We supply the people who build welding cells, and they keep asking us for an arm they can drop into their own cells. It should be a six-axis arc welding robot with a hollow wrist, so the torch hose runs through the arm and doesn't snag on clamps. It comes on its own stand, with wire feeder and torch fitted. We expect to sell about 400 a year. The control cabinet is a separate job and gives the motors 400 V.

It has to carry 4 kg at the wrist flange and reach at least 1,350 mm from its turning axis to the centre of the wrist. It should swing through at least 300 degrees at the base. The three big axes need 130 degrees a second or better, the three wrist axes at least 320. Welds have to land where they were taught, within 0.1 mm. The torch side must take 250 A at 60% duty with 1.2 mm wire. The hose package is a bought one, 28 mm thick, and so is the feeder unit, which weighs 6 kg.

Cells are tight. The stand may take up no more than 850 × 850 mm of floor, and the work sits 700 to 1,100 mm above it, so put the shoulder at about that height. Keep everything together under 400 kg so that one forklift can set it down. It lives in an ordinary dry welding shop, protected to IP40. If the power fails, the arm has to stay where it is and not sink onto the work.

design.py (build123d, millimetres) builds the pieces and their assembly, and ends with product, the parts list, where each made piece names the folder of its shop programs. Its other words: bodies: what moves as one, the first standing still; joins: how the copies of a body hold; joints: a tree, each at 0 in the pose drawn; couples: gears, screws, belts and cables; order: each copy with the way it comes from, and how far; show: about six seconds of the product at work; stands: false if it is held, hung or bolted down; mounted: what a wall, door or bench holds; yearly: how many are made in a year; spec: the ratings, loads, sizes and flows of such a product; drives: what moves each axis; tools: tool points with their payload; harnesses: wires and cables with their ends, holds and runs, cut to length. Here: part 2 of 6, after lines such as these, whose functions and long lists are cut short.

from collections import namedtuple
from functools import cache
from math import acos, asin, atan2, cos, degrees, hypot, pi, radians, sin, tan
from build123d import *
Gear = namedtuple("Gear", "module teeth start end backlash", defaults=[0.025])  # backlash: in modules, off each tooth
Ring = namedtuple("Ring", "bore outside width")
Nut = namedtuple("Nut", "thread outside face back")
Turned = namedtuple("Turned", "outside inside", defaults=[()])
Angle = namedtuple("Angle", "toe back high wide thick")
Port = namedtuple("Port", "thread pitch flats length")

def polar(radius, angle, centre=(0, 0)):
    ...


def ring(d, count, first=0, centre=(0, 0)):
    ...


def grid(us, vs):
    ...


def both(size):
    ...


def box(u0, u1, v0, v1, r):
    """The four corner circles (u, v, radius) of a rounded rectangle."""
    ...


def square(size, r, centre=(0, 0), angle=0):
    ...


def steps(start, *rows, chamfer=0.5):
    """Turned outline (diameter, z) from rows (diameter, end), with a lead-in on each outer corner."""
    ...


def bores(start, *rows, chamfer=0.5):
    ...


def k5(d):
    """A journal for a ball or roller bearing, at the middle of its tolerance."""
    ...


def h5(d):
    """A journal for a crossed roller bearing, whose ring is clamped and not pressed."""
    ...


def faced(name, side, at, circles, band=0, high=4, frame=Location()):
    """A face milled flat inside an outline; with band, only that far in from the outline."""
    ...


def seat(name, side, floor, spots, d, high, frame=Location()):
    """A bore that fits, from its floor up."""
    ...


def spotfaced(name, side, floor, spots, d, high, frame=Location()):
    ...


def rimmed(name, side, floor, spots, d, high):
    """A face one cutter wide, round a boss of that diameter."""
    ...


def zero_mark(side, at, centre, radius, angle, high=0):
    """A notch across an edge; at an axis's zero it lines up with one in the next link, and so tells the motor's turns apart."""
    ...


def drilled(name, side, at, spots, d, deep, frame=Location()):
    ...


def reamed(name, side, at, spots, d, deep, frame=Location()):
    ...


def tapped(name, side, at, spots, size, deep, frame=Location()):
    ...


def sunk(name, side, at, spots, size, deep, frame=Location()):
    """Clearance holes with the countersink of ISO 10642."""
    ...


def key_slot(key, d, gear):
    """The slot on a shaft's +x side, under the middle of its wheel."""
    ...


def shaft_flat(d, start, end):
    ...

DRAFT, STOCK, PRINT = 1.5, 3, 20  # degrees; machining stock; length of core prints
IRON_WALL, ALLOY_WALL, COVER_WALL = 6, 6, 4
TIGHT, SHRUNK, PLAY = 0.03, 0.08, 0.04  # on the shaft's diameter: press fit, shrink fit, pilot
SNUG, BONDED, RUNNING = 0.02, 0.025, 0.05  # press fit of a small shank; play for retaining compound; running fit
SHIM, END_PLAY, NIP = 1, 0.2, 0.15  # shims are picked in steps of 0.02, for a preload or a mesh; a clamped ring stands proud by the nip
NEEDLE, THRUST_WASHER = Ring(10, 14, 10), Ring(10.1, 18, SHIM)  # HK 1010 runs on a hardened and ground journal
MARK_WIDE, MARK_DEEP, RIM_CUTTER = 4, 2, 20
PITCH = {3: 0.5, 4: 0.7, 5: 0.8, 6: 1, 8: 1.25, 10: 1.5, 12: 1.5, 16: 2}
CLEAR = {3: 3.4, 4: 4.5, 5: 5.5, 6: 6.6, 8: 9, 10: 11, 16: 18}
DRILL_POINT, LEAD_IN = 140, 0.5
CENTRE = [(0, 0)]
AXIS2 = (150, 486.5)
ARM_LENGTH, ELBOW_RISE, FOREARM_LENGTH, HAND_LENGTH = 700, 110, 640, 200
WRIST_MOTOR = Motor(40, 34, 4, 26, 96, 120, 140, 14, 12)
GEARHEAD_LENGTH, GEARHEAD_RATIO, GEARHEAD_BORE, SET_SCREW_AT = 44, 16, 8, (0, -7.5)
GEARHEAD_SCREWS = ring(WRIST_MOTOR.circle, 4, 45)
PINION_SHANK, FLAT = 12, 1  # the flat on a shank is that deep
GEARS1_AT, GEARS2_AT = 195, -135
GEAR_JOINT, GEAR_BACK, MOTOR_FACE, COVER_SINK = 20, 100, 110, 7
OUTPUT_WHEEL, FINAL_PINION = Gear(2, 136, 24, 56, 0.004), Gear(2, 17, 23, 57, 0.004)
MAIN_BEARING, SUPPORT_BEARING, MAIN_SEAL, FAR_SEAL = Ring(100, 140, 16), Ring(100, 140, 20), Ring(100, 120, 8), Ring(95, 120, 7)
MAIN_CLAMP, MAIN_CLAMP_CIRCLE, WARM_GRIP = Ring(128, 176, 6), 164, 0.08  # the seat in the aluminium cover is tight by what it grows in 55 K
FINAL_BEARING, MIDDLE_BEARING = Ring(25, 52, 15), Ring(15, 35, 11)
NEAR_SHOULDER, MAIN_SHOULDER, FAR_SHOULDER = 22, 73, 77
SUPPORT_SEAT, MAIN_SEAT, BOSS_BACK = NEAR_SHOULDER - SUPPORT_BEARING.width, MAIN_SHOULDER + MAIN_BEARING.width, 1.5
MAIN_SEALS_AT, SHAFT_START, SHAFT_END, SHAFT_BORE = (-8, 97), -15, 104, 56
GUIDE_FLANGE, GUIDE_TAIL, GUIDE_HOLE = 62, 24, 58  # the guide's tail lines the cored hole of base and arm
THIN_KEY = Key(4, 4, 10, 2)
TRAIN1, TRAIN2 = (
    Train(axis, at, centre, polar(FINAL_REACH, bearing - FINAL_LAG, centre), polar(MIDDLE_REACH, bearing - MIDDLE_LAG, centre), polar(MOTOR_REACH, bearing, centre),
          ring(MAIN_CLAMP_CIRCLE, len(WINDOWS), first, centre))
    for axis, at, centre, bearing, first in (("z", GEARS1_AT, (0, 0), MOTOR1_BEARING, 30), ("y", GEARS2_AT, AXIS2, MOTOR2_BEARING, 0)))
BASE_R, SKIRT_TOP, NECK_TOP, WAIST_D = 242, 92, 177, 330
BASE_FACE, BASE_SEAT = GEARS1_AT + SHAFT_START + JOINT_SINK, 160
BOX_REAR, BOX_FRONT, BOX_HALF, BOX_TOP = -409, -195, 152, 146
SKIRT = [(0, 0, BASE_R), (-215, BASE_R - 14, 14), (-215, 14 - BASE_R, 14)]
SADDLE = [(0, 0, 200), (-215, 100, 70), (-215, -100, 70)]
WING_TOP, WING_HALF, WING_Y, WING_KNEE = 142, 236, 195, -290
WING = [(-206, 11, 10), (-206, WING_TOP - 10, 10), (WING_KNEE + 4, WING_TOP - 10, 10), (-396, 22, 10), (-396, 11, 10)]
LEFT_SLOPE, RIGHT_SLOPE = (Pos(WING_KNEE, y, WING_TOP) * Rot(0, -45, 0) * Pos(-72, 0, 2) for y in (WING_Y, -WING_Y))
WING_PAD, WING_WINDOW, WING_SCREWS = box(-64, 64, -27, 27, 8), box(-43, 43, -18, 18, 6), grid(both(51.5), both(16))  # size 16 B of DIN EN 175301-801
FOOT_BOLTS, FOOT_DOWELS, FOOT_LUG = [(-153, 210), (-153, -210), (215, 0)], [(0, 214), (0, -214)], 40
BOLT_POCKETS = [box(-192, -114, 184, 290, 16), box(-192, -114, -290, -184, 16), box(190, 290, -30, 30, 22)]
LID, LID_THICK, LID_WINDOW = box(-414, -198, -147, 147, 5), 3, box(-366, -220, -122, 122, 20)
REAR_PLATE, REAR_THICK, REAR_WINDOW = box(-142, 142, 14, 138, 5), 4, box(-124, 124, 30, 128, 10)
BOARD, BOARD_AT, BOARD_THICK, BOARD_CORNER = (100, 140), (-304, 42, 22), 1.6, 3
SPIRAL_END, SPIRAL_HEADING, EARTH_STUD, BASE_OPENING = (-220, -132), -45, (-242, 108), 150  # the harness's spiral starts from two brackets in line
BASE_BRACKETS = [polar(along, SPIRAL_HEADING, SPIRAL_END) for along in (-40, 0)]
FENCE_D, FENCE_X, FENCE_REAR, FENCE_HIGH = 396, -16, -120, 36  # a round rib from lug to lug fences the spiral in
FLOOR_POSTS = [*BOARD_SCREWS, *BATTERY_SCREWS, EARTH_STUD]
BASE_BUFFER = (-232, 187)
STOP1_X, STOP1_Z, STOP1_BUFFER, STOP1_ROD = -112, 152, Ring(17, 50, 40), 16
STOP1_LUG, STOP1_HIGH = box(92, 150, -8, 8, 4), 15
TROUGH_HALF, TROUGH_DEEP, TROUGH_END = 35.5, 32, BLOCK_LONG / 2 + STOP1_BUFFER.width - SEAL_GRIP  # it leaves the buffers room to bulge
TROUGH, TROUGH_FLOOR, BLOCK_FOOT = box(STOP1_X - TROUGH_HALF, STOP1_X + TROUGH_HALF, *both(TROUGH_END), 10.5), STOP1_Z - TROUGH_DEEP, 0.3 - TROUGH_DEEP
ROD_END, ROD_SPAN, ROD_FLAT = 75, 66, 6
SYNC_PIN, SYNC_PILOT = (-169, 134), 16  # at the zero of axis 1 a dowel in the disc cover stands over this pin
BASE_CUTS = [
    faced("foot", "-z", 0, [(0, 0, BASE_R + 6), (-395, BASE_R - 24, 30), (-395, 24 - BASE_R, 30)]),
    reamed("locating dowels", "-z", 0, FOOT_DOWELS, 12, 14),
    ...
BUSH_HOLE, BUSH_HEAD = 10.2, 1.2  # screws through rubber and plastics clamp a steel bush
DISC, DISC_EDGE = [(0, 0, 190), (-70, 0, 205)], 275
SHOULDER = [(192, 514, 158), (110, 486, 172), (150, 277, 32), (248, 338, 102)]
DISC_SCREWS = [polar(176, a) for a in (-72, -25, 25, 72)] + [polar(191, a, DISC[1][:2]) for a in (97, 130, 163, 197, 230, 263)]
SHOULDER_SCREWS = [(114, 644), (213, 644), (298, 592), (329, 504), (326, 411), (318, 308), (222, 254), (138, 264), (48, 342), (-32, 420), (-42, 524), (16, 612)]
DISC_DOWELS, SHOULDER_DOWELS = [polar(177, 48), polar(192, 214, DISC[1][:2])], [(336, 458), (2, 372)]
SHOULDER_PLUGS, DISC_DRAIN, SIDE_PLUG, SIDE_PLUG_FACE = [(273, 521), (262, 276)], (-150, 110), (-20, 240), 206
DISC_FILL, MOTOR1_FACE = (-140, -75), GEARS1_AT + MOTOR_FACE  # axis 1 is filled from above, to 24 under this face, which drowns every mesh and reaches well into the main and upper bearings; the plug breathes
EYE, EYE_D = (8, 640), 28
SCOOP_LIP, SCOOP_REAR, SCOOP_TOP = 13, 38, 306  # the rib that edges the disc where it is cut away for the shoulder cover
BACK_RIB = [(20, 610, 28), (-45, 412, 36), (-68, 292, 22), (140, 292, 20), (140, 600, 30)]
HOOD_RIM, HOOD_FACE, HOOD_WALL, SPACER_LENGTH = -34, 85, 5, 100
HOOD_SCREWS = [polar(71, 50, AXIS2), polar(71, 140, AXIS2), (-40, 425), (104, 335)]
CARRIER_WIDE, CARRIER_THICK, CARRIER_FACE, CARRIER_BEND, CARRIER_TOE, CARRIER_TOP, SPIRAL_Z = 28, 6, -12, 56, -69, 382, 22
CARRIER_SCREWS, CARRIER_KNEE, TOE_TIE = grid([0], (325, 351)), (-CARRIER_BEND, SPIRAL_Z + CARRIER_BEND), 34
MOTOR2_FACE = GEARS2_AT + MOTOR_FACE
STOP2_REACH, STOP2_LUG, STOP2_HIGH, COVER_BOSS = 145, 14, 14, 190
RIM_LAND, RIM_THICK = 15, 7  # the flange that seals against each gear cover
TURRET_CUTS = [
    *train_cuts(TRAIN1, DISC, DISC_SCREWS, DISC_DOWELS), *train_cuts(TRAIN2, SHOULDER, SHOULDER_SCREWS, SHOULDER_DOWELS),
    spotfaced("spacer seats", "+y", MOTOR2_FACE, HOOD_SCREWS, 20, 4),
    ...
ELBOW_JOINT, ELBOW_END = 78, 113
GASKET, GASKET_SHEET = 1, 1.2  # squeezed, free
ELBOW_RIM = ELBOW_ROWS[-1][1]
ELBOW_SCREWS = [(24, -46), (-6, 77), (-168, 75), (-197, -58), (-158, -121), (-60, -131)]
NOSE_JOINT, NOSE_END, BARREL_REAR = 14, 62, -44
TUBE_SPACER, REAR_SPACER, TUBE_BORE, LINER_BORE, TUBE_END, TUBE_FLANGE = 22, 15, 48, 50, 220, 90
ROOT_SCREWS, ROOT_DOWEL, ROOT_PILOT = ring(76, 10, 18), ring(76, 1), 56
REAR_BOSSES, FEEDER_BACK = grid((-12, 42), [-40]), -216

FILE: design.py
# forearm
ROOT_START, ROOT_END, ROOT_D, LINER_LEDGE, LINER_MOUTH = NOSE_END + 0.8, 232, 129, 229, 52  # the gap at the nose keeps out the 1 mm probe of IP40
BEAM_INNER, BEAM_JOINT, BEAM_END = 48, 97, 535
BEAM_ROWS = (  # x, inner y, half height at the cover and at the inner side, corner radius
    (99, -30, 58, 62, 36), (180, -30, 58, 62, 36), (228, -12, 57, 60, 30), (275, 36, 55, 55, 22),
    (320, BEAM_INNER, 53, 52, 20), (430, BEAM_INNER, 50, 49, 20), (BEAM_END - 4, BEAM_INNER, 47, 46, 20))
SIDE_COVER = [(478, -36, 12), (478, 36, 12), (114, 46, 12), (114, -46, 12)]
SIDE_FACE = 127
SIDE_SCREWS = [(x, side * z) for x, z in ((111, 48), (222, 46), (481, 39)) for side in (-1, 1)]
WRIST_FLANGE = box(BEAM_INNER - 1, 115, -48, 48, 12)
WRIST_EARS, EAR_D, WRIST_GRIP = grid([49], both(45)), 14, 14  # the hand meets these ears just past the range of axis 5
WRIST_SCREWS, WRIST_DOWELS = WRIST_EARS + grid([105], both(40)), grid([81], both(40))
DRIVE5_Y, DRIVE6_Y, PLATE_THICK = 75, 101, 3
MOTOR5_FACE, MOTOR6_FACE, BRACKET_FLOOR = BEAM_END - PLATE_THICK, 338, 60
PLATE5_SCREWS, BRACKET6_SCREWS = grid([DRIVE5_Y], both(27)), grid([MOTOR6_FACE + 24], both(13))
GUIDE_LUG, GUIDE_THREADS = 26, grid([520], both(16))
TIE_BAR, FOREARM_EARTH = (62, -16), (312, -8)
TOP_PADS, LOW_PADS, PAD_FACE = {(274, 84): 56, (338, 66): 53, (460, 68): 50}, [(325, 78), (460, 68)], 55
ROOT_SCALLOPS, ROOT_WASHER = [box(-72, -32, *sorted((side * 28, side * 68)), 11) for side in (-1, 1)], Ring(8.4, 16, 1.6)
FOREARM_CUTS = [
    faced("cover face", "+y", BEAM_JOINT, box(88, 490.5, -62, 62, 12), high=20),
    tapped("cover screws", "+y", BEAM_JOINT, SIDE_SCREWS, 4, 10),
    faced("motor bracket pad", "+y", BRACKET_FLOOR, box(MOTOR6_FACE - 2, MOTOR6_FACE + 40, -26, 26, 11)),
    tapped("motor bracket screws", "+y", BRACKET_FLOOR, BRACKET6_SCREWS, 4, 8.5),
    spotfaced("earth seat", "+y", BRACKET_FLOOR, [FOREARM_EARTH], 18, 4),
    tapped("earth screw", "+y", BRACKET_FLOOR, [FOREARM_EARTH], 4, 8),
    *(faced("wrist screw pocket", side, floor, box(482, BEAM_END - WRIST_GRIP, *sorted((sign * z, sign * 62)), 4.5), high=20)
      for side, floor, z in (("+y", 99, 30.5), ("-y", 55.5, 35.5)) for sign in (-1, 1)),
    faced("root face", "-x", ROOT_START, [(0, 0, ROOT_D / 2 + 3)]),
    zero_mark("-x", ROOT_START, (0, 0), ROOT_D / 2 + 2, 90),
    spotfaced("tube face", "-x", TUBE_END, CENTRE, TUBE_FLANGE + 2, 4),
    seat("tube pilot", "-x", LINER_LEDGE, CENTRE, ROOT_PILOT, LINER_LEDGE - TUBE_END),
    spotfaced("liner mouth", "-x", ROOT_END + 1, CENTRE, LINER_MOUTH, ROOT_END + 1 - LINER_LEDGE),
    drilled("root screws", "-x", TUBE_END, ROOT_SCREWS, CLEAR[8], 13),
    drilled("root dowel", "-x", TUBE_END, ROOT_DOWEL, 5.1, 8),
    faced("wrist face", "+x", BEAM_END, [(u, v, r + 11) for u, v, r in WRIST_FLANGE]),
    drilled("wrist screws", "+x", BEAM_END, WRIST_SCREWS, CLEAR[6], WRIST_GRIP + 1),
    reamed("wrist dowels", "+x", BEAM_END, WRIST_DOWELS, 5, 7),
    tapped("hose guide threads", "-y", GUIDE_LUG, GUIDE_THREADS, 8, 12),
    *(tapped("equipment threads", "+z", face, [spot], 5, 8) for spot, face in TOP_PADS.items())]
SIDE_COVER_CUTS = [
    faced("joint face", "-y", BEAM_JOINT, [(u, v, r + 5) for u, v, r in SIDE_COVER]),
    drilled("screws", "-y", BEAM_JOINT, SIDE_SCREWS, CLEAR[4], 24),
    spotfaced("screw seats", "+y", BEAM_JOINT + 22, SIDE_SCREWS, 9, 16)]
HOSE_LINER = Turned(steps(TUBE_END - 30, (LINER_BORE - 0.2, TUBE_END + 5), (ROOT_PILOT - 0.3, LINER_LEDGE - END_PLAY), (LINER_MOUTH - 0.3, ROOT_END + 3), chamfer=0.3), bores(TUBE_END - 30, (45, ROOT_END + 3), chamfer=1.5))
ELBOW_COVER_CUTS = [
    faced("joint face", "-y", ELBOW_JOINT + GASKET, [(u, v, r + 4) for u, v, r in ELBOW_RIM], 36),
    drilled("screws", "-y", ELBOW_JOINT + GASKET, ELBOW_SCREWS, CLEAR[5], 8),
    spotfaced("screw seats", "+y", ELBOW_JOINT + 7, ELBOW_SCREWS, 11, 30)]

# axis 5, in the forearm's frame
AXIS5 = (FOREARM_LENGTH, 0)
DRUM_R, DRUM_START, DRUM_RIB, DRUM_END, DRUM_BORE = 52, 54, 86, 123, 82
WRIST_BEARING, PINION_BEARING, HUB_BEARING, CAP_BEARING = Ring(70, 86, 8), Ring(12, 28, 8), Ring(10, 26, 8), Ring(8, 22, 7)
CLAMP_RING, CLAMP_SCREWS = Ring(79, 102, 3), ring(94, 6, 30)
CAP_SCREWS, MARK5_ANGLE = ring(90, 4, 45), 60
Bevel = namedtuple("Bevel", "module teeth mate face hub back")  # back: from the apex to the hub's end
CROWN, CROWN_PINION, MITRE = Bevel(1.25, 60, 15, 11, 66, 14), Bevel(1.25, 15, 60, 11, 15.5, 44), Bevel(1.5, 18, 18, 6, 18, 21)
CROWN_BORE, CROWN_CIRCLE, CROWN_SEAT, CROWN_SHIM = 32, 41, DRIVE5_Y + 8 - SHIM, Ring(32.4, 49, SHIM)
CROWN_SCREWS, CROWN_DOWELS = ring(CROWN_CIRCLE, 6), ring(CROWN_CIRCLE, 2, 30)
MITRE_BORE, MITRE_NOSE, MITRE_SCREW_AT = 10, 10, (0, 17.7)  # its shaft ends so far from the apex
DRIVE_SHOULDER, DRIVE_STOP = FOREARM_LENGTH - CROWN_PINION.back, MOTOR5_FACE + 2
DRIVE_PITCH = (DRIVE_SHOULDER - DRIVE_STOP) / 2  # twice a spacer and a bearing lead the pinion's thrust back to the gearhead's case
PINION_SPACER = Turned(steps(0, (WRIST_MOTOR.pilot, 7), (PINION_BEARING.outside - 0.1, DRIVE_PITCH - PINION_BEARING.width), chamfer=0.3), bores(0, (22, DRIVE_PITCH - PINION_BEARING.width), chamfer=0.3))
HUB_SCREWS = [polar(29.5, side * a) for a in (50, 90, 130) for side in (-1, 1)]
HUB_START, HUB_END = DRUM_START - 2, 85.5
HAND_Y = 40
HUB_BEARING_AT, CAP_BEARING_AT = HAND_Y + MITRE.back, DRIVE6_Y + MITRE.back
WRIST_HUB = Turned(
    steps(HUB_START, (WRIST_BEARING.bore - PLAY, DRUM_START), (h5(WRIST_BEARING.bore), DRUM_START + WRIST_BEARING.width), (75, 64), (CROWN_SHIM.outside, CROWN_SEAT), (CROWN_BORE - PLAY, HUB_END), chamfer=0.3),
    bores(HUB_START, (34, HUB_BEARING_AT), (HUB_BEARING.outside, HUB_BEARING_AT + HUB_BEARING.width), (22, HUB_END), chamfer=0.3))
WRIST_HUB_CUTS = [tapped("wrist body screws", "-z", HUB_START, HUB_SCREWS, 5, 14), tapped("crown screws", "+z", CROWN_SEAT, CROWN_SCREWS, 3, 8),
                  reamed("crown dowels", "+z", CROWN_SEAT, CROWN_DOWELS, 3, 4)]
THROUGH_SHAFT = Turned(steps(
    HAND_Y + MITRE_NOSE, (k5(MITRE_BORE), HUB_BEARING_AT + HUB_BEARING.width), (13, DRIVE6_Y + MITRE_NOSE), (k5(MITRE_BORE), CAP_BEARING_AT),
    (k5(CAP_BEARING.bore), CAP_BEARING_AT + CAP_BEARING.width), chamfer=0.3))
DRIVE6_SHAFT = Turned(steps(MOTOR6_FACE - 4, (GEARHEAD_BORE - BONDED, MOTOR6_FACE + WRIST_MOTOR.nose), (NEEDLE.bore, FOREARM_LENGTH - MITRE_NOSE)))
SLEEVE_D, SLEEVE_END = 19, FOREARM_LENGTH - MITRE.back - THRUST_WASHER.width  # it carries the roll shaft right behind its mitre gear
ROLL_BEARINGS_AT = (BEAM_END, SLEEVE_END - NEEDLE.width)
ROLL_SLEEVE = Turned(steps(BEAM_END, (SLEEVE_D + SNUG, FOREARM_LENGTH - 40), (SLEEVE_D - 0.4, SLEEVE_END), chamfer=0.3),
                     bores(BEAM_END, (NEEDLE.outside, BEAM_END + NEEDLE.width), (11.5, ROLL_BEARINGS_AT[1]), (NEEDLE.outside, SLEEVE_END), chamfer=0.3))
THROUGH_SHAFT_CUTS = [shaft_flat(MITRE_BORE, HAND_Y + MITRE_NOSE - 2, HUB_BEARING_AT), shaft_flat(MITRE_BORE, DRIVE6_Y + MITRE_NOSE, CAP_BEARING_AT)]
DRIVE6_SHAFT_CUTS = [shaft_flat(GEARHEAD_BORE, MOTOR6_FACE - 6, MOTOR6_FACE + WRIST_MOTOR.nose), shaft_flat(MITRE_BORE, FOREARM_LENGTH - MITRE.back - 0.4, FOREARM_LENGTH - MITRE_NOSE + 2)]
CLAMP_RING_CUTS = [sunk("screws", "+z", CLAMP_RING.width, CLAMP_SCREWS, 3, 4)]
MOTOR_PLATE_CUTS = [drilled("gearhead screws", "+z", PLATE_THICK, GEARHEAD_SCREWS, CLEAR[4], 4)]
MOTOR_BRACKET = Angle(-9, BRACKET6_SCREWS[0][0] - MOTOR6_FACE, 60, 42, PLATE_THICK)
MOTOR_BRACKET_CUTS = [drilled("gearhead screws", "+x", MOTOR_BRACKET.back, ring(WRIST_MOTOR.circle, 4, 45, (0, DRIVE6_Y - BRACKET_FLOOR)), CLEAR[4], 4)]
CABLE_BRACKET, TIE_HEIGHT, TIE_NOTCH, TIE_EYE = Angle(-8, 14, 44, 14, 4), 36, 2, (25, 6)
CABLE_BRACKET_CUTS = [drilled("screw", "-z", 0, CENTRE, CLEAR[6], CABLE_BRACKET.thick + 1)]
WRIST_HOUSING_CUTS = [
    faced("bearing face", "-y", DRUM_START + NIP, [(*AXIS5, DRUM_R + 3)], 20),
    seat("axis 5 bearing", "-y", DRUM_START + WRIST_BEARING.width, [AXIS5], WRIST_BEARING.outside, WRIST_BEARING.width - NIP),
    spotfaced("crown chamber", "-y", DRIVE5_Y + CROWN.back + 2, [AXIS5], DRUM_BORE - 2, 30),
    zero_mark("-y", DRUM_START + NIP, AXIS5, DRUM_R + 1, MARK5_ANGLE),
    tapped("clamp ring screws", "-y", DRUM_START + NIP, [(u + FOREARM_LENGTH, v) for u, v in CLAMP_SCREWS], 3, 8),
    faced("cap face", "+y", DRUM_END, [(*AXIS5, DRUM_R + 3)], 20),
    seat("cap", "+y", DRUM_END - 8, [AXIS5], DRUM_BORE, 8),
    tapped("cap screws", "+y", DRUM_END, [(u + FOREARM_LENGTH, v) for u, v in CAP_SCREWS], 3, 8),
    faced("joint face", "-x", BEAM_END, [(u, v, r + 11) for u, v, r in WRIST_FLANGE]),
    spotfaced("room for the gearhead's nose", "-x", BEAM_END + 11, [(DRIVE5_Y, 0)], 43, 11),
    seat("pinion bearing", "-x", DRIVE_SHOULDER + END_PLAY, [(DRIVE5_Y, 0)], PINION_BEARING.outside, DRIVE_SHOULDER + END_PLAY - BEAM_END - 11),
    seat("roll sleeve", "-x", DRIVE_SHOULDER + 8, [(DRIVE6_Y, 0)], SLEEVE_D, DRIVE_SHOULDER + 8 - BEAM_END),
    drilled("pinion passage", "-x", DRIVE_SHOULDER, [(DRIVE5_Y, 0)], 23, 12),
    tapped("motor plate screws", "-x", BEAM_END, PLATE5_SCREWS, 4, 9),
    reamed("dowels", "-x", BEAM_END, WRIST_DOWELS, 5, 8),
    tapped("wrist screws", "-x", BEAM_END, WRIST_SCREWS, 6, 12.5)]
WRIST_CAP = Turned(
    [(DRUM_BORE - 1, DRUM_END - 4), (DRUM_BORE - PLAY, DRUM_END - 3.5), (DRUM_BORE - PLAY, DRUM_END), (99, DRUM_END), (99, DRUM_END + 3), (97.6, DRUM_END + 4), (50, DRUM_END + 4), (44, DRUM_END + 8.5)],
    bores(DRUM_END - 4, (76, CAP_BEARING_AT), (CAP_BEARING.outside, CAP_BEARING_AT + CAP_BEARING.width + END_PLAY), (0, DRUM_END + 8.5)))
WRIST_CAP_CUTS = [sunk("screws", "+z", DRUM_END + 4, CAP_SCREWS, 3, 5)]

# wrist body and axis 6, about the wrist centre
HAND_FACE, HAND_DISC, HAND_BOSS, HAND_RIM = 20, 92, 77, DRUM_START - CLAMP_RING.width - 0.5
HAND_PLUG, HAND_PLUG_AT = Ring(0, 19, 6), -37
HAND_POCKET, HAND_BROW = [(0, 0, 36), (29, -21, 6), (29, 21, 6)], box(10, 43, -34, 34, 10)  # the screws stand in a pocket whose rim runs straight across the arm
HAND_RIB = [(40, 23, 2), (104, 30, 2), (40, 30, 2)]
HAND_ROWS = ((22, 25, 50, 33), (60, 27, 50, 25), (100, 27, 52, 23), (141, 27, 58, 29))  # x, y from, y to, half height
RING_REAR, RING_JOINT, RING_END, RING_D = 138, 145, 193, 91
RING_GEAR, HAND_PINION, HAND_PINION_BORE = Gear(1, 63, 150, 162), Gear(1, 17, 150.5, 161), 8
SHAFT_BEARING, FLANGE_NUT = Ring(10, 19, 5), Nut(52, 60, RING_GEAR.start, RING_JOINT + 0.5)  # the nut clamps ring gear and bearing on the flange
SLEEVE_NIP = 0.04  # the sleeve's length is matched to its bearing's measured width, so that it stands proud by this
FLANGE_BEARING, FLANGE_SEAL, FLANGE_REAR_SEAL = Ring(60, 76, 8), Ring(65, 80, 8), Ring(50, 58, 4)
RING_FRONT_SCREWS, RING_REAR_SCREWS = grid([43], both(29)) + grid([53], both(21)), [polar(51, a) for a in both(130)]
RING_LUG, RING_RAMP = 12, ((RING_JOINT - 2, 1, 7), (154, 1, 6.6), (178, 0.8, 3))  # under a screw's head; x, share of the reach, radius
RING_DOWELS = [polar(42, a) for a in (90, 250)]
FLANGE_D, FLANGE_BORE, GEAR_SEAT, TOOL_CIRCLE = 88, 45, 52, 72
TOOL_SCREWS, TOOL_DOWEL = ring(TOOL_CIRCLE, 6), [(0, TOOL_CIRCLE / 2)]
WRIST_BODY_CUTS = [
    faced("bearing face", "+y", DRUM_START, [(0, 0, 42)]),
    seat("hub pilot", "+y", HUB_START - NIP, CENTRE, WRIST_BEARING.bore, 2 + NIP),
    rimmed("face over the clamp ring", "+y", HAND_RIM, CENTRE, HAND_BOSS, 6),
    zero_mark("+y", HAND_RIM, (0, 0), DRUM_R + 1, MARK5_ANGLE),
    spotfaced("mitre chamber", "+y", 25, CENTRE, 42, HUB_START - 25),
    drilled("hub screws", "+y", HUB_START, HUB_SCREWS, CLEAR[5], 27),
    spotfaced("screw seats", "-y", HAND_FACE + 7, HUB_SCREWS, 13, 8),
    faced("ring face", "+x", RING_JOINT, [(0, 0, 70)]),
    seat("flange seal", "+x", RING_REAR + 1, CENTRE, FLANGE_REAR_SEAL.outside, RING_JOINT - RING_REAR - 1),
    seat("front bearing", "+x", RING_JOINT - SHAFT_BEARING.width, [(HAND_Y, 0)], SHAFT_BEARING.outside, SHAFT_BEARING.width),
    seat("needle bearing", "+x", MITRE.back - 3, [(HAND_Y, 0)], NEEDLE.outside, RING_JOINT - SHAFT_BEARING.width - MITRE.back + 3),
    spotfaced("plug recess", "-x", HAND_PLUG_AT, [(HAND_Y, 0)], 25, 16),
    spotfaced("plug hole and thrust face", "-x", MITRE.back + THRUST_WASHER.width, [(HAND_Y, 0)], HAND_PLUG.outside, 62),
    reamed("dowels", "+x", RING_JOINT, RING_DOWELS, 3, 4),
    drilled("rear screws", "+x", RING_JOINT, RING_REAR_SCREWS, CLEAR[4], RING_LUG + 1),
    tapped("front screws", "+x", RING_JOINT, RING_FRONT_SCREWS, 4, 10)]
RING_HOUSING_CUTS = [
    faced("joint face", "-x", RING_JOINT, [(0, 0, 70)]),
    seat("axis 6 bearing", "-x", RING_GEAR.end + FLANGE_BEARING.width, CENTRE, FLANGE_BEARING.outside, RING_GEAR.end + FLANGE_BEARING.width - RING_JOINT),
    seat("pinion chamber", "-x", RING_GEAR.end, [(HAND_Y, 0)], 22, RING_GEAR.end - RING_JOINT),
    drilled("front screws", "-x", RING_JOINT, RING_FRONT_SCREWS, CLEAR[4], RING_LUG + 1),
    tapped("rear screws", "-x", RING_JOINT, RING_REAR_SCREWS, 4, 10),
    reamed("dowels", "-x", RING_JOINT, RING_DOWELS, 3, 5),
    faced("front face", "+x", RING_END, [(0, 0, 50)], 20),
    zero_mark("+x", RING_END, (0, 0), RING_D / 2 + 2.5, 90),
    seat("flange seal", "+x", RING_END - FLANGE_SEAL.width, CENTRE, FLANGE_SEAL.outside, FLANGE_SEAL.width),
    spotfaced("screw seats", "+x", RING_JOINT + RING_LUG, RING_FRONT_SCREWS, 9, 12)]
HAND_SHAFT = Turned(steps(MITRE_NOSE, (NEEDLE.bore, HAND_PINION.start), (HAND_PINION_BORE - BONDED, HAND_PINION.end)))
HAND_SHAFT_CUTS = [shaft_flat(MITRE_BORE, MITRE_NOSE - 2, MITRE.back + 0.4), shaft_flat(HAND_PINION_BORE, HAND_PINION.start, HAND_PINION.end + 2)]
PINION_COLLAR = Turned(steps(RING_JOINT, (12.7, HAND_PINION.start), chamfer=0.2),  # between pinion and inner ring: it shuts the bearing in its seat
                       bores(RING_JOINT, (SHAFT_BEARING.bore + 0.1, HAND_PINION.start), chamfer=0.2))
FLANGE = Turned(
    steps(RING_REAR + 1.5, (FLANGE_REAR_SEAL.bore, FLANGE_NUT.back - 0.5), (FLANGE_NUT.thread, FLANGE_NUT.face), (GEAR_SEAT + TIGHT, RING_GEAR.end + END_PLAY),
          (h5(FLANGE_BEARING.bore), RING_GEAR.end + FLANGE_BEARING.width), (FLANGE_SEAL.bore, RING_END + 1), (FLANGE_D, HAND_LENGTH), chamfer=0.3),
    bores(RING_REAR + 1.5, (FLANGE_BORE, HAND_LENGTH), chamfer=1))
FLANGE_CUTS = [tapped("tool screws", "+z", HAND_LENGTH, TOOL_SCREWS, 5, 8), reamed("tool dowel", "+z", HAND_LENGTH, TOOL_DOWEL, 5, 5), key_slot(THIN_KEY, GEAR_SEAT, RING_GEAR),
               zero_mark("+z", RING_END + 2.5, (0, 0), FLANGE_D / 2 + 4, 90, 4)]
BEARING_SLEEVE = Turned(steps(RING_JOINT - SLEEVE_NIP, (FLANGE_BEARING.outside - PLAY, RING_GEAR.end), chamfer=0.3), bores(RING_JOINT - SLEEVE_NIP, (70, RING_GEAR.end), chamfer=0.3))
BEARING_SLEEVE_CUTS = [faced("gap for the pinion", "+z", RING_JOINT - 0.5, box(24, 47, -12, 12, 6), high=18)]

# torch, along axis 6 from the wrist centre
# The current goes from the torch cable through the power pin, a cone and the neck's copper tube to the tip; mount, nut, jacket and nozzle are insulated from it.
ADAPTER_END, CABLE_END, SENSOR_END, MOUNT_END, NUT_END = 209, 260, 270, 350, 360
SENSOR_SCREWS, MOUNT_SCREWS = ring(TOOL_CIRCLE, 3, 30), ring(84, 3, 90)
SENSOR_SOCKET, SENSOR_SOCKET_AT = (0, 20), 256  # an M5 socket in the wall of the bore, open to the rear
ADAPTER = Turned(steps(HAND_LENGTH - 3, (FLANGE_BORE - PLAY, HAND_LENGTH), (92, ADAPTER_END)), bores(HAND_LENGTH - 3, (40, ADAPTER_END)))
ADAPTER_CUTS = [sunk("flange screws", "+z", ADAPTER_END, TOOL_SCREWS, 5, 10), reamed("dowel", "+z", ADAPTER_END, TOOL_DOWEL, 5, 10), tapped("sensor screws", "+z", ADAPTER_END, SENSOR_SCREWS, 5, 11)]
NECK_D, NECK_START, NECK_BEND, NECK_RADIUS, NECK_ANGLE, NECK_TAIL = 20, 320, 445, 60, 22, 70
JACKET_BORE, CONDUCTOR_D, GAS_BORE, CONTACT_CONE = 17, 14, 8, (10, 6)  # the cone's small diameter and length
COLLAR_D, COLLAR_START, COLLAR_END, COLLAR_BOSS = 37, MOUNT_END + 0.5, 354, (30, 367)  # the collar stays clear of the mount, so the nut's whole force is on the cone
NECK_SEAL, NECK_GROOVE = (11, 1.5), (11.6, 335, 337.2)
NECK_CLOCK, TIP_THREAD, TIP_PITCH, TIP_DEPTH, NOZZLE_THREAD = -90, 10, 1, 13, 24
NECK_LINER, NECK_DOWEL, CABLE_THREAD = (4, 1.5), [(0, 15.8)], 10
SLEEVE_STEP, PIN_STEP, PIN_END = 298, 304, 346
NIPPLE_START, NIPPLE_FLATS, NIPPLE_HEXAGON = CABLE_END - 16, 17, 7
TORCH_INSULATOR = Turned(steps(CABLE_END, (21.9, SLEEVE_STEP), (25.9, MOUNT_END), chamfer=0.3), bores(CABLE_END, (18, PIN_STEP), (21.5, MOUNT_END), chamfer=0.3))
POWER_PIN = Turned(steps(CABLE_END, (17.9, PIN_STEP), (21.4, PIN_END), chamfer=0.3),
                   [(GAS_BORE, CABLE_END), (GAS_BORE, NECK_START - 1.5), (CONTACT_CONE[0] - 1, NECK_START - 1.5), (CONDUCTOR_D, NECK_START + CONTACT_CONE[1]), (CONDUCTOR_D, PIN_END - 2), (CONDUCTOR_D + 1.5, PIN_END)])
POWER_PIN_CUTS = [tapped("torch cable", "-z", CABLE_END, CENTRE, CABLE_THREAD, CABLE_THREAD)]
NECK_TIP = Pos(NECK_BEND, NECK_RADIUS) * Rot(0, 0, NECK_ANGLE) * Pos(NECK_TAIL, -NECK_RADIUS) * Rot(0, 90, 0)
NUT_THREAD, NUT_PITCH, NUT_FLATS, NUT_HEXAGON = 40, 1.5, 46, 18
TORCH_MOUNT = Turned(
    [(106, SENSOR_END), (108, SENSOR_END + 1), (108, 284), (52, 307), (44, 307), (44, 332), (37, 332), (37, 336), (NUT_THREAD, 337.5), (NUT_THREAD, MOUNT_END - 1.5), (37, MOUNT_END)],
    bores(SENSOR_END, (22, SLEEVE_STEP), (26, MOUNT_END), chamfer=0.3))
TORCH_MOUNT_CUTS = [spotfaced("screw seats", "+z", SENSOR_END + 12, MOUNT_SCREWS, 11, 18), drilled("screws", "+z", SENSOR_END + 12, MOUNT_SCREWS, CLEAR[5], 13),
                    reamed("neck dowel", "+z", MOUNT_END, NECK_DOWEL, 3, 5.5)]
UNION_NUT = Turned(steps(334, (52, NUT_END), chamfer=2), bores(334, (NUT_THREAD, COLLAR_END), (COLLAR_BOSS[0] + 0.5, NUT_END)))
UNION_NUT_CUTS = [faced(f"flat {k + 1}", "+z", NUT_END - NUT_HEXAGON, [(*polar(v, 60 * k + 120, polar(NUT_FLATS / 2 + 7, 60 * k + 30)), 7) for v in both(16)], high=NUT_HEXAGON) for k in range(6)]
NECK_COLLAR = Turned(steps(COLLAR_START, (COLLAR_D, COLLAR_END), COLLAR_BOSS), [(JACKET_BORE, COLLAR_START), (JACKET_BORE, COLLAR_BOSS[1])])
NOZZLE = Turned([(23, -30), (24, -29), (24, 10), (19, 30)], [(NECK_D + 0.5, -30), (NECK_D + 0.5, -20), (NECK_D, -20), (NECK_D, 2), (16, 2), (16, 30)])

# wire feeder and its bracket, in the elbow's frame
FEEDER = (-690, -350, -50, 116, 38, 250)  # top
SHELF_TOP, SHELF_THICK, SHELF_BEND, SHELF_FAR = 10, 6, 14, 126
SHELF_REAR, SHELF_FRONT = -580, FEEDER_BACK - SHELF_BEND - SHELF_THICK - 4
SHELF_EDGE = SHELF_TOP - SHELF_BEND - SHELF_THICK
NEAR_CHEEK = [(SHELF_REAR, SHELF_EDGE), (SHELF_REAR, -48), (-300, -138), (-114, -116), (-114, -17), (SHELF_FRONT, -17), (SHELF_FRONT, SHELF_EDGE)]
FAR_CHEEK = [(SHELF_REAR, SHELF_EDGE), (SHELF_REAR, -48), (-220, -48), (-220, -17), (SHELF_FRONT, -17), (SHELF_FRONT, SHELF_EDGE)]
FRONT_TAB = [(-35, SHELF_EDGE), (-35, -56), (65, -56), (65, SHELF_EDGE)]  # screwed to the elbow's back, it keeps the shelf from swaying
BRACKET_HOLE, WIRE_WAY, INLET_PORT = 10, 4, Port(12, 1, 19, 30)  # the cell's wire conduit, from its drum or spool, plugs into the inlet
FEEDER_OUTLET, FEEDER_WINDOW = -300, [(-462, 80, 8), (-412, 215, 8), (-640, 215, 8), (-570, 80, 8)]
DOOR_SCREWS, ROLL_SCREWS = grid((-500, -430), [FEEDER[4] + 7]), grid((-578, -432), [78])
FEEDER_SOCKET = (38, ELBOW_RISE)  # M8, for the collision sensor; the feeder wires it through to its control cable
RAILS_X, RAIL_SCREWS_Y, RAIL = (-555, -385), (-28, 84), (36, 150, FEEDER[4] - SHELF_TOP)
RAIL_Y, SHELF_SCREWS_Y, RAIL_GRIP = sum(RAIL_SCREWS_Y) / 2, (-4, 60), 11  # no screw reaches from the feeder to the bracket
RAIL_INSERT = Ring(6, 7, 12)
RAIL_HOLES, RAIL_THREADS = ([(0, y - RAIL_Y) for y in row] for row in (RAIL_SCREWS_Y, SHELF_SCREWS_Y))
RAIL_CUTS = [spotfaced("screw seats", "-z", RAIL[2] / 2 - RAIL_GRIP, RAIL_HOLES, 20, RAIL[2]), drilled("bushes", "-z", RAIL[2] / 2 - RAIL_GRIP, RAIL_HOLES, BUSH_HOLE, RAIL_GRIP + 1),
             drilled("inserts", "-z", -RAIL[2] / 2, RAIL_THREADS, RAIL_INSERT.outside, RAIL_INSERT.width + 2)]
CONDUIT_D, CONDUIT_BEND, CONDUIT_LEAN = 48, (16, 32, 20, 70), 5  # the bend's rise, radius, run and angle
BEND_MOUTH = Pos(0, CONDUIT_BEND[1], CONDUIT_BEND[0]) * Rot(-CONDUIT_BEND[3], 0, 0) * Pos(0, -CONDUIT_BEND[1], CONDUIT_BEND[2])
CONDUIT_CLAMP, CLAMP_RISE, CLAMP_SPAN = (-245, -32), 36, 12
CLAMP_EYE = Pos(0, 0, CLAMP_RISE) * Rot(0, 70, 0)  # it leads the conduit away from the feeder
CLAMP_SCREWS_AT = [(CONDUIT_CLAMP[0] + u, CONDUIT_CLAMP[1]) for u in both(CLAMP_SPAN)]


# ---------------------------------------------------------------- outlines and bodies
def point(axis, u, v, h):
    """The point h along an axis; u and v are the other two coordinates in alphabetical order."""
    return Vector({"x": (h, u, v), "y": (u, h, v), "z": (u, v, h)}[axis[-1]])


def way(side):
    return point(side, 0, 0, -1 if side[0] == "-" else 1)


def place(side, h, spot=(0, 0)):
    """A place whose z looks toward that side."""
    return Plane(point(side, *spot, h), point(side, 1, 0, 0), way(side)).location


def arcs(circles, inset=0):
    """Start, middle, end and centre of each arc of a line drawn taut round circles (u, v, radius), anticlockwise."""
    normals = []
    for (u0, v0, r0), (u1, v1, r1) in zip(circles, circles[1:] + circles[:1]):
        normals.append(degrees(atan2(v1 - v0, u1 - u0) - acos((r0 - r1) / hypot(u1 - u0, v1 - v0))))
    found = []
    for k, (u, v, r) in enumerate(circles):
        start, sweep = normals[k - 1], (normals[k] - normals[k - 1]) % 360
        radius = max(r - inset, 1)
        centre = polar((r - inset - radius) / cos(radians(min(sweep, 170) / 2)), start + sweep / 2, (u, v))
        found.append([*(polar(radius, start + sweep * part, centre) for part in (0, 0.5, 1)), centre])
    return found


def outline(axis, h, circles, inset=0):
    """The sketch that such a line encloses, across an axis at h."""
    if len(circles) == 1:
        u, v, r = circles[0]
        return Face(Wire.make_circle(r - inset, Plane(place(axis[-1], h, (u, v)))))
    bows = [[point(axis, *p, h) for p in bow[:3]] for bow in arcs(circles, inset)]
    return Face(Wire([edge for bow, after in zip(bows, bows[1:] + bows[:1]) for edge in (Edge.make_three_point_arc(*bow), Edge.make_line(bow[2], after[0]))]))


def tiers(axis, circles, *rows):
    """One outline carried along an axis through rows (height, inset, edge radius)."""
    with BuildPart() as body:
        loft([outline(axis, h, circles, inset) for h, inset, _ in rows], ruled=True)
        for h, _, radius in rows:
            if radius:
                fillet([e for e in body.edges() if all(abs((e @ t).dot(way(axis)) - h) < 1e-4 for t in (0, 0.5, 1))], radius)
    return body.part


def drum(axis, circles, foot, top, edge=0, inset=0, draft=DRAFT):
    """An outline drawn from foot to top with draft, its top edge rounded."""
    return tiers(axis, circles, (foot, inset, 0), (top, inset + abs(top - foot) * tan(radians(draft)), edge))


def posts(axis, spots, d, foot, top, edge=0, draft=0):
    return [drum(axis, [(*spot, d / 2)], foot, top, edge, 0, draft) for spot in spots]


def flowing(axis, sections, inset=0, ruled=False):
    """A body through sections (height, circles)."""
    with BuildPart() as body:
        loft([outline(axis, h, circles, inset) for h, circles in sections], ruled=ruled)
    return body.part


def prism(axis, circles, foot, top, inset=0):
    return Solid.extrude(outline(axis, foot, circles, inset), way(axis) * (top - foot))


def lugs(axis, spots, d, centre, foot, top, reach=30):
    """Screw bosses that run into the wall, away from a centre."""
    return [prism(axis, [(*spot, d / 2), (*polar(reach, degrees(atan2(spot[1] - centre[1], spot[0] - centre[0])), spot), d / 2 + 4)], foot, top) for spot in spots]


def turned(shape):
    """A body of revolution about z from its outer and inner outline."""
    inside = shape.inside or [(0, shape.outside[0][1]), (0, shape.outside[-1][1])]
    with BuildPart() as body:
        with BuildSketch(Plane.XZ):
            Polygon(*((d / 2, z) for d, z in [*shape.outside, *reversed(inside)]), align=None)
        revolve(axis=Axis.Z)
    return body.part


def tube(bore, outside, start, end):
    return turned(Turned([(outside, start), (outside, end)], [(bore, start), (bore, end)]))

# ---------------------------------------------------------------- machined features
def drill_size(cut):
    """Diameter and full depth of the drill that opens a hole."""
    if cut.kind == "tap":
        return round(cut.d - PITCH[cut.d], 2), cut.deep + 2.5 * PITCH[cut.d]
    if cut.kind == "ream":
        return round(cut.d - 0.2, 2), cut.deep + 1
    return CLEAR[cut.d] if cut.kind == "sink" else cut.d, cut.deep


def hollow_of(cut):
    """What one cut takes away."""
    if cut.kind == "face":
        return [cut.frame * Solid.extrude(outline(cut.side, cut.at, cut.spots), way(cut.side) * cut.deep)]
    if cut.kind == "rim":
        return [place(cut.side, cut.at, spot) * tube(cut.d, cut.d + 2 * RIM_CUTTER, 0, cut.deep) for spot in cut.spots]
    if cut.kind == "spot":
        profile = [(cut.d, 0), (cut.d, cut.deep)]
    elif cut.kind == "back":
        profile = [(cut.d, -cut.deep), (cut.d, 0)]
    elif cut.kind == "seat":
        profile = [(cut.d, 0), (cut.d, cut.deep - LEAD_IN), (cut.d + 2 * LEAD_IN, cut.deep)]
    else:
        d, deep = drill_size(cut)
        profile = [(0, -deep - d / 2 / tan(radians(DRILL_POINT / 2))), (d, -deep)]
        if cut.kind == "sink":
            head = 2.24 * cut.d
            profile += [(d, (d - head) / 2), (head, 0)]
        else:
            profile += [(d, -cut.deep), (cut.d, -cut.deep)] * (d != cut.d) + [(cut.d, 0)]
    corners = [(0, profile[0][1])] * bool(profile[0][0]) + profile + [(0, profile[-1][1])]
    hole = Solid.revolve(Face(Wire.make_polygon([(d / 2, 0, z) for d, z in corners])), 360, Axis.Z)
    return [cut.frame * place(cut.side, cut.at, spot) * hole for spot in cut.spots]


def blend(bodies, radius):
    """Adds bodies to the part being built, with a fillet where they meet it."""
    add(bodies)
    if radius:
        fillet(edges(Select.NEW), radius)


def machine(cuts):
    """Takes a table of faces, seats and holes out of the part being built."""
    for kinds in (("face", "seat", "spot"), ("rim", "back"), ("drill", "ream", "tap", "sink")):
        if hollows := [hollow for cut in cuts if cut.kind in kinds for hollow in hollow_of(cut)]:
            add(hollows, mode=Mode.SUBTRACT)


def flank(module, teeth, radii, thinner):
    """Half the angle that an involute tooth spans at each radius."""
    base = module * teeth / 2 * cos(radians(20))

    def involute(radius):
        angle = acos(min(1, base / radius))
        return tan(angle) - angle

    return [degrees((pi / 2 - thinner) / teeth + involute(module * teeth / 2) - involute(r)) for r in radii]


def tip_diameter(gear):
    return gear.module * (gear.teeth + 2)


def tooth_gaps(gear):
    """The room between and round a spur gear's teeth; one tooth points along x."""
    pitch, over = gear.module * gear.teeth / 2, tip_diameter(gear) / 2 + 0.1 * gear.module
    root = pitch - 1.25 * gear.module
    foot = max(root, pitch * cos(radians(20)))
    radii = (foot, (foot + over) / 2, over)
    halves, edges = flank(gear.module, gear.teeth, radii, gear.backlash), []
    for k in range(gear.teeth):
        middle, after = 360 * k / gear.teeth, 360 * (k + 1) / gear.teeth
        rising, falling = ([polar(r, middle + side * half) for r, half in zip(radii, halves)] for side in (-1, 1))
        floor = [falling[0], *[polar(root, middle + halves[0]), polar(root, after - halves[0])] * (foot > root), polar(foot, after - halves[0])]
        edges += [Edge.make_three_point_arc(*rising), Edge.make_line(rising[2], falling[2]), Edge.make_three_point_arc(*reversed(falling))]
        edges += [Edge.make_line(a, b) for a, b in zip(floor, floor[1:])]
    return Pos(0, 0, gear.start) * Solid.extrude(Face(Wire.make_circle(over + 2), [Wire(edges)]), (0, 0, gear.end - gear.start))


def wheel_blank(gear, bore):
    return Turned([(tip_diameter(gear), gear.start), (tip_diameter(gear), gear.end)], bores(gear.start, (bore, gear.end)))


def keyway_top(key, d):
    return d / 2 - key.sunk + key.height + 0.2


def flatted(d, start, end):
    """A round hole with a flat on its +x side."""
    with BuildPart() as body:
        with BuildSketch(Plane.XY.offset(start)):
            Circle(d / 2)
            with Locations((d - FLAT, 0)):
                Rectangle(d, d, mode=Mode.SUBTRACT)
        extrude(amount=end - start)
    return body.part


# ---------------------------------------------------------------- castings: body as cast, cored room, then the machining
def slope_pads(circles, foot, top, draft=0):
    return [slope * drum("z", circles, foot, top, draft=draft) for slope in (LEFT_SLOPE, RIGHT_SLOPE)]


def base_form(wall):
    """The base's outside, or with a wall its inside."""
    floor = wall or -STOCK
    with BuildPart() as form:
        add(drum("z", SKIRT, floor, SKIRT_TOP - wall, 13 - wall, wall, 3))
        blend(tiers("z", SADDLE, (SKIRT_TOP - 14, wall, 0), (WING_TOP - 1 - wall, 15 + wall * 0.8, 12 - wall)), 8 * (not wall))
        blend(posts("z", CENTRE, WAIST_D - 2 * wall, SKIRT_TOP, NECK_TOP - wall * 1.4, 8, 3), 8 * (not wall))
        blend(drum("z", box(BOX_REAR + 1, BOX_FRONT, -BOX_HALF, BOX_HALF, 10), floor, BOX_TOP + STOCK - wall * 2.5, 0, wall, 1), 5 * (not wall))
        blend(tiers("y", WING, (wall - WING_HALF, wall, 6 * (not wall)), (WING_HALF - wall, wall, 6 * (not wall))), 3 * (not wall))
        for pocket in BOLT_POCKETS:
            add(tiers("z", pocket, (-10 if wall else FOOT_LUG + 2, -wall, 5), (WING_TOP + 2, -wall - 2, 0)), mode=Mode.SUBTRACT)
    return form.part


@cache
def base_body():
    with BuildPart() as body:
        add(base_form(0))
        add(posts("z", CENTRE, 140, NECK_TOP - 2, BASE_FACE + STOCK, 0, 5))
        add(drum("z", square(62, 9, BASE_BUFFER), WING_TOP - 4, BOX_TOP + STOCK))
        add(posts("z", [SYNC_PIN], 28, WING_TOP - 5, BOX_TOP + STOCK, 0, DRAFT))
        add(prism("x", REAR_PLATE, BOX_REAR + 6, BOX_REAR, -1))
        add(slope_pads(WING_PAD, -5, 0))
        add(drum("z", TROUGH, NECK_TOP + 1, TROUGH_FLOOR + STOCK, 0, 2, 1), mode=Mode.SUBTRACT)
    return body.part


@cache
def base_room():
    with BuildPart() as room:
        add(base_form(IRON_WALL))
        add(posts("z", CENTRE, 130, NECK_TOP, 157, 0, 20), mode=Mode.SUBTRACT)
        for angle in (30, 90, 150):  # ribs under the deck
            add(prism("z", [(*polar(200, angle), 4), (*polar(200, angle + 180), 4)], 148, NECK_TOP), mode=Mode.SUBTRACT)
        add(posts("z", CENTRE, 112, 140, 157))
        add([prism("z", TROUGH, TROUGH_FLOOR - IRON_WALL, NECK_TOP, -IRON_WALL), prism("z", box(-165, -140, *both(TROUGH_END + IRON_WALL), 2), WING_TOP - 8, NECK_TOP),
             prism("z", [(STOP1_X, y, 14) for y in both(ROD_END + 1)], TROUGH_FLOOR + 2, NECK_TOP)], mode=Mode.SUBTRACT)
        add(posts("z", [BASE_BUFFER, SYNC_PIN], 24, BOX_TOP, 122, 4, 3), mode=Mode.SUBTRACT)
        add(lugs("z", FOOT_DOWELS, 28, (0, 0), 0, 24), mode=Mode.SUBTRACT)
        add(Pos(FENCE_X, 0, 0) * tube(FENCE_D, FENCE_D + 2 * IRON_WALL + 2, 0, FENCE_HIGH) & prism("z", box(FENCE_REAR, BASE_R, *both(BASE_R), 1), 0, FENCE_HIGH), mode=Mode.SUBTRACT)
        add(posts("z", FLOOR_POSTS, 11, 0, BOARD_AT[2] + STOCK, 0, 3), mode=Mode.SUBTRACT)
        add(posts("z", BASE_BRACKETS, 22, 0, BOARD_AT[2], 0, 3), mode=Mode.SUBTRACT)
        add(prism("x", REAR_PLATE, BOX_REAR, BOX_REAR + 17, -12), mode=Mode.SUBTRACT)
        add(slope_pads(WING_PAD, -14, 0), mode=Mode.SUBTRACT)
        add(tiers("z", [(0, 0, BASE_OPENING / 2)], (-PRINT, 0, 0), (IRON_WALL - 2, 0, 0), (IRON_WALL + 2, -16, 0)))  # the harness glides over this bevel
        add(posts("z", CENTRE, GUIDE_HOLE, 150, BASE_FACE + PRINT))
        add(prism("z", LID_WINDOW, 110, BOX_TOP + PRINT))
        add(prism("x", REAR_WINDOW, BOX_REAR + 25, BOX_REAR - PRINT))
        add(slope_pads(WING_WINDOW, -18, PRINT))
    return room.part


def make_base():
    with BuildPart() as base:
        add(base_body())
        add(base_room(), mode=Mode.SUBTRACT)
        machine(BASE_CUTS)
    return base.part


def disc_form(wall, foot):
    return tiers("z", DISC, (foot, wall, 0), (DISC_EDGE - wall * 0.7, wall + 2, 12 - wall), (GEARS1_AT + GEAR_BACK - wall, 62, 30))


def shoulder_form(wall, foot):
    return tiers("y", SHOULDER, (foot, wall, 0), (GEARS2_AT + GEAR_BACK - wall, wall + 2, 15 - wall))


def wheel_room(wall):
    return posts("z", CENTRE, tip_diameter(OUTPUT_WHEEL) + 12 + 2 * wall, GEARS1_AT, GEARS1_AT + OUTPUT_WHEEL.end + 5 + wall)


@cache
def turret_body():
    rim1, rim2 = GEARS1_AT + GEAR_JOINT - STOCK, GEARS2_AT + GEAR_JOINT - STOCK
    with BuildPart() as body:
        add(disc_form(0, rim1))
        add(drum("z", DISC, rim1 + 10, SCOOP_TOP + 10, 0, -3) & tiers("y", SHOULDER, (rim2 + 8, -5 - SCOOP_LIP, 0), (-230, -12 - SCOOP_LIP, 0))
            & prism("y", box(SCOOP_REAR, 260, rim1, SCOOP_TOP, 4), -230, 0))
        add(tiers("y", SHOULDER, (rim2 + STOCK + 1, -5, 0), (-230, -12, 0)), mode=Mode.SUBTRACT)
        add(shoulder_form(0, rim2))
        blend(tiers("y", [(*TRAIN2.motor, 72), (170, 268, 44)], (-104, 0, 12), (MOTOR2_FACE - 5, 2, 6)), 3)
        blend(tiers("y", BACK_RIB, (-53, 0, 4), (HOOD_RIM - 3, 0, 4)), 6)
        blend(tiers("y", [(*EYE, 31), (20, 560, 30), (170, 640, 30)], (-72, 0, 6), (-46, 0, 6)), 3)
        blend(drum("z", square(100, 10, TRAIN1.motor), DISC_EDGE - 10, MOTOR1_FACE + STOCK), 6)
        add(drum("y", square(98, 10, TRAIN2.motor), MOTOR2_FACE - 12, MOTOR2_FACE + STOCK))
        add(posts("z", CENTRE, 150, DISC_EDGE, GEARS1_AT + SHAFT_END, 2, DRAFT))
        blend(posts("y", [AXIS2], 164, -40, GEARS2_AT + SHAFT_END, 2, DRAFT), 2)
        add(posts("y", HOOD_SCREWS, 19, -40, MOTOR2_FACE + STOCK, 0, 3))
        add(posts("y", CARRIER_SCREWS, 20, -40, CARRIER_FACE - CARRIER_THICK + STOCK, 0, 3))
        blend(posts("y", [SIDE_PLUG], 30, 185, SIDE_PLUG_FACE + STOCK, 0, DRAFT), 3)
        blend(posts("z", [DISC_FILL], 30, DISC_EDGE, MOTOR1_FACE + STOCK, 0, DRAFT), 3)
        add(posts("y", [EYE], EYE_D, -80, -30), mode=Mode.SUBTRACT)
    return body.part


def train_bosses(train):
    """Bosses inside a gear chamber, for the bearings and under the motor."""
    back, axis = train.at + MOTOR_FACE, train.axis
    return [*posts(axis, [train.centre], MAIN_CLAMP.outside + 4, back, train.at + MAIN_SHOULDER - STOCK, 0, DRAFT),
            *posts(axis, [train.final], FINAL_BEARING.outside + 18, back, train.at + FAR_SHOULDER + BOSS_BACK, 0, DRAFT),
            *posts(axis, [train.middle], MIDDLE_BEARING.outside + 16, back, train.at + FAR_SHOULDER + BOSS_BACK, 0, DRAFT),
            drum(axis, square(96, 12, train.motor), back, train.at + 88)]


def sealing_rim(train, circles):
    top = train.at + GEAR_JOINT + RIM_THICK
    return prism(train.axis, circles, train.at - 1, top) - prism(train.axis, circles, train.at - 1, top, RIM_LAND)


@cache
def turret_room():
    with BuildPart() as lower:
        add(disc_form(IRON_WALL, GEARS1_AT))
        add(prism("y", SHOULDER, -230, GEARS2_AT + GEAR_JOINT + IRON_WALL, -12 - IRON_WALL), mode=Mode.SUBTRACT)
        add(shoulder_form(0, -200), mode=Mode.SUBTRACT)
        add(wheel_room(0))
        add(train_bosses(TRAIN1), mode=Mode.SUBTRACT)
        add(lugs("z", DISC_SCREWS + DISC_DOWELS, 22, (-35, 0), GEARS1_AT - 1, GEARS1_AT + GEAR_JOINT + 26), mode=Mode.SUBTRACT)
        add(posts("z", [(166, -66)], 26, GEARS1_AT + GEAR_JOINT + 3, DISC_EDGE), mode=Mode.SUBTRACT)  # fills the nook between a lug and the shoulder
        add(sealing_rim(TRAIN1, DISC), mode=Mode.SUBTRACT)
    with BuildPart() as upper:
        add(shoulder_form(IRON_WALL, GEARS2_AT))
        add(wheel_room(IRON_WALL), mode=Mode.SUBTRACT)
        add(train_bosses(TRAIN2), mode=Mode.SUBTRACT)
        add(lugs("y", SHOULDER_SCREWS + SHOULDER_DOWELS, 22, AXIS2, GEARS2_AT - 1, GEARS2_AT + GEAR_JOINT + 26), mode=Mode.SUBTRACT)
        add(posts("y", HOOD_SCREWS[2:], 20, -30, -47), mode=Mode.SUBTRACT)
        add(sealing_rim(TRAIN2, SHOULDER), mode=Mode.SUBTRACT)
    with BuildPart() as room:
        add([lower.part, upper.part])
        for train in (TRAIN1, TRAIN2):
            add(posts(train.axis, [train.centre], MAIN_BEARING.outside - 2 * STOCK, train.at + 50, train.at + MAIN_SEAT - STOCK))
            add(posts(train.axis, [train.centre], MAIN_SEAL.outside - 2 * STOCK, train.at + 50, train.at + SHAFT_END + 10))
        add(prism("y", box(-46, 46, GEARS1_AT + SHAFT_END - 3, GEARS1_AT + SHAFT_END + 12, 3), -62, -28) & prism("z", [(0, 0, 90)], GEARS1_AT + SHAFT_END, 400))
    return room.part


def make_turret():
    with BuildPart() as turret:
        add(turret_body())
        add(turret_room(), mode=Mode.SUBTRACT)
        machine(TURRET_CUTS)
    return turret.part


def gear_cover_body(train, circles, lug, high):
    axis, at = train.axis, train.at
    with BuildPart() as body:
        add(drum(axis, circles, at + GEAR_JOINT + STOCK, at, 6, 2))
        add(posts(axis, [train.centre], COVER_BOSS, at + 1, at + MAIN_SEALS_AT[0], 4, 20))
        add(drum(axis, lug, at + 1, at - high, 2))
    return body.part


def gear_cover_room(train, circles, screws, others, pads=()):
    """The dish between a cover's rim, bosses and ribs, and the shaft's hole."""
    axis, at, rim = train.axis, train.at, train.at + GEAR_JOINT + STOCK
    with BuildPart() as dish:
        add(drum(axis, circles, rim, at + 8, 4, 16, 3))
        for spots, d in (([train.centre], MAIN_BEARING.outside + 24), ([train.final], FINAL_BEARING.outside + 22), ([train.middle], MIDDLE_BEARING.outside + 26),
                         ([train.motor, *screws, *others], 44)):
            add(posts(axis, spots, d, at, rim, 0, 3), mode=Mode.SUBTRACT)
        add([drum(axis, rib, at, rim - 7, draft=3) for rib in [*([(*train.centre, 5), (*spot, 5)] for spot in screws[::2]), *pads]], mode=Mode.SUBTRACT)
        add(posts(axis, [train.centre], MAIN_BEARING.outside - 2 * STOCK, rim, at + SUPPORT_SEAT + STOCK, 2, DRAFT))
        add(posts(axis, [train.centre], MAIN_SEAL.outside - 2 * STOCK, rim, at - PRINT, 0, DRAFT))
    return dish.part


def disc_cover_body():
    return gear_cover_body(TRAIN1, DISC, STOP1_LUG, STOP1_HIGH)


def disc_cover_room():
    return gear_cover_room(TRAIN1, DISC, DISC_SCREWS, [*DISC_DOWELS, DISC_DRAIN, SYNC_PIN], [box(60, 190, -18, 18, 4)])  # a wide rib backs the stop lug
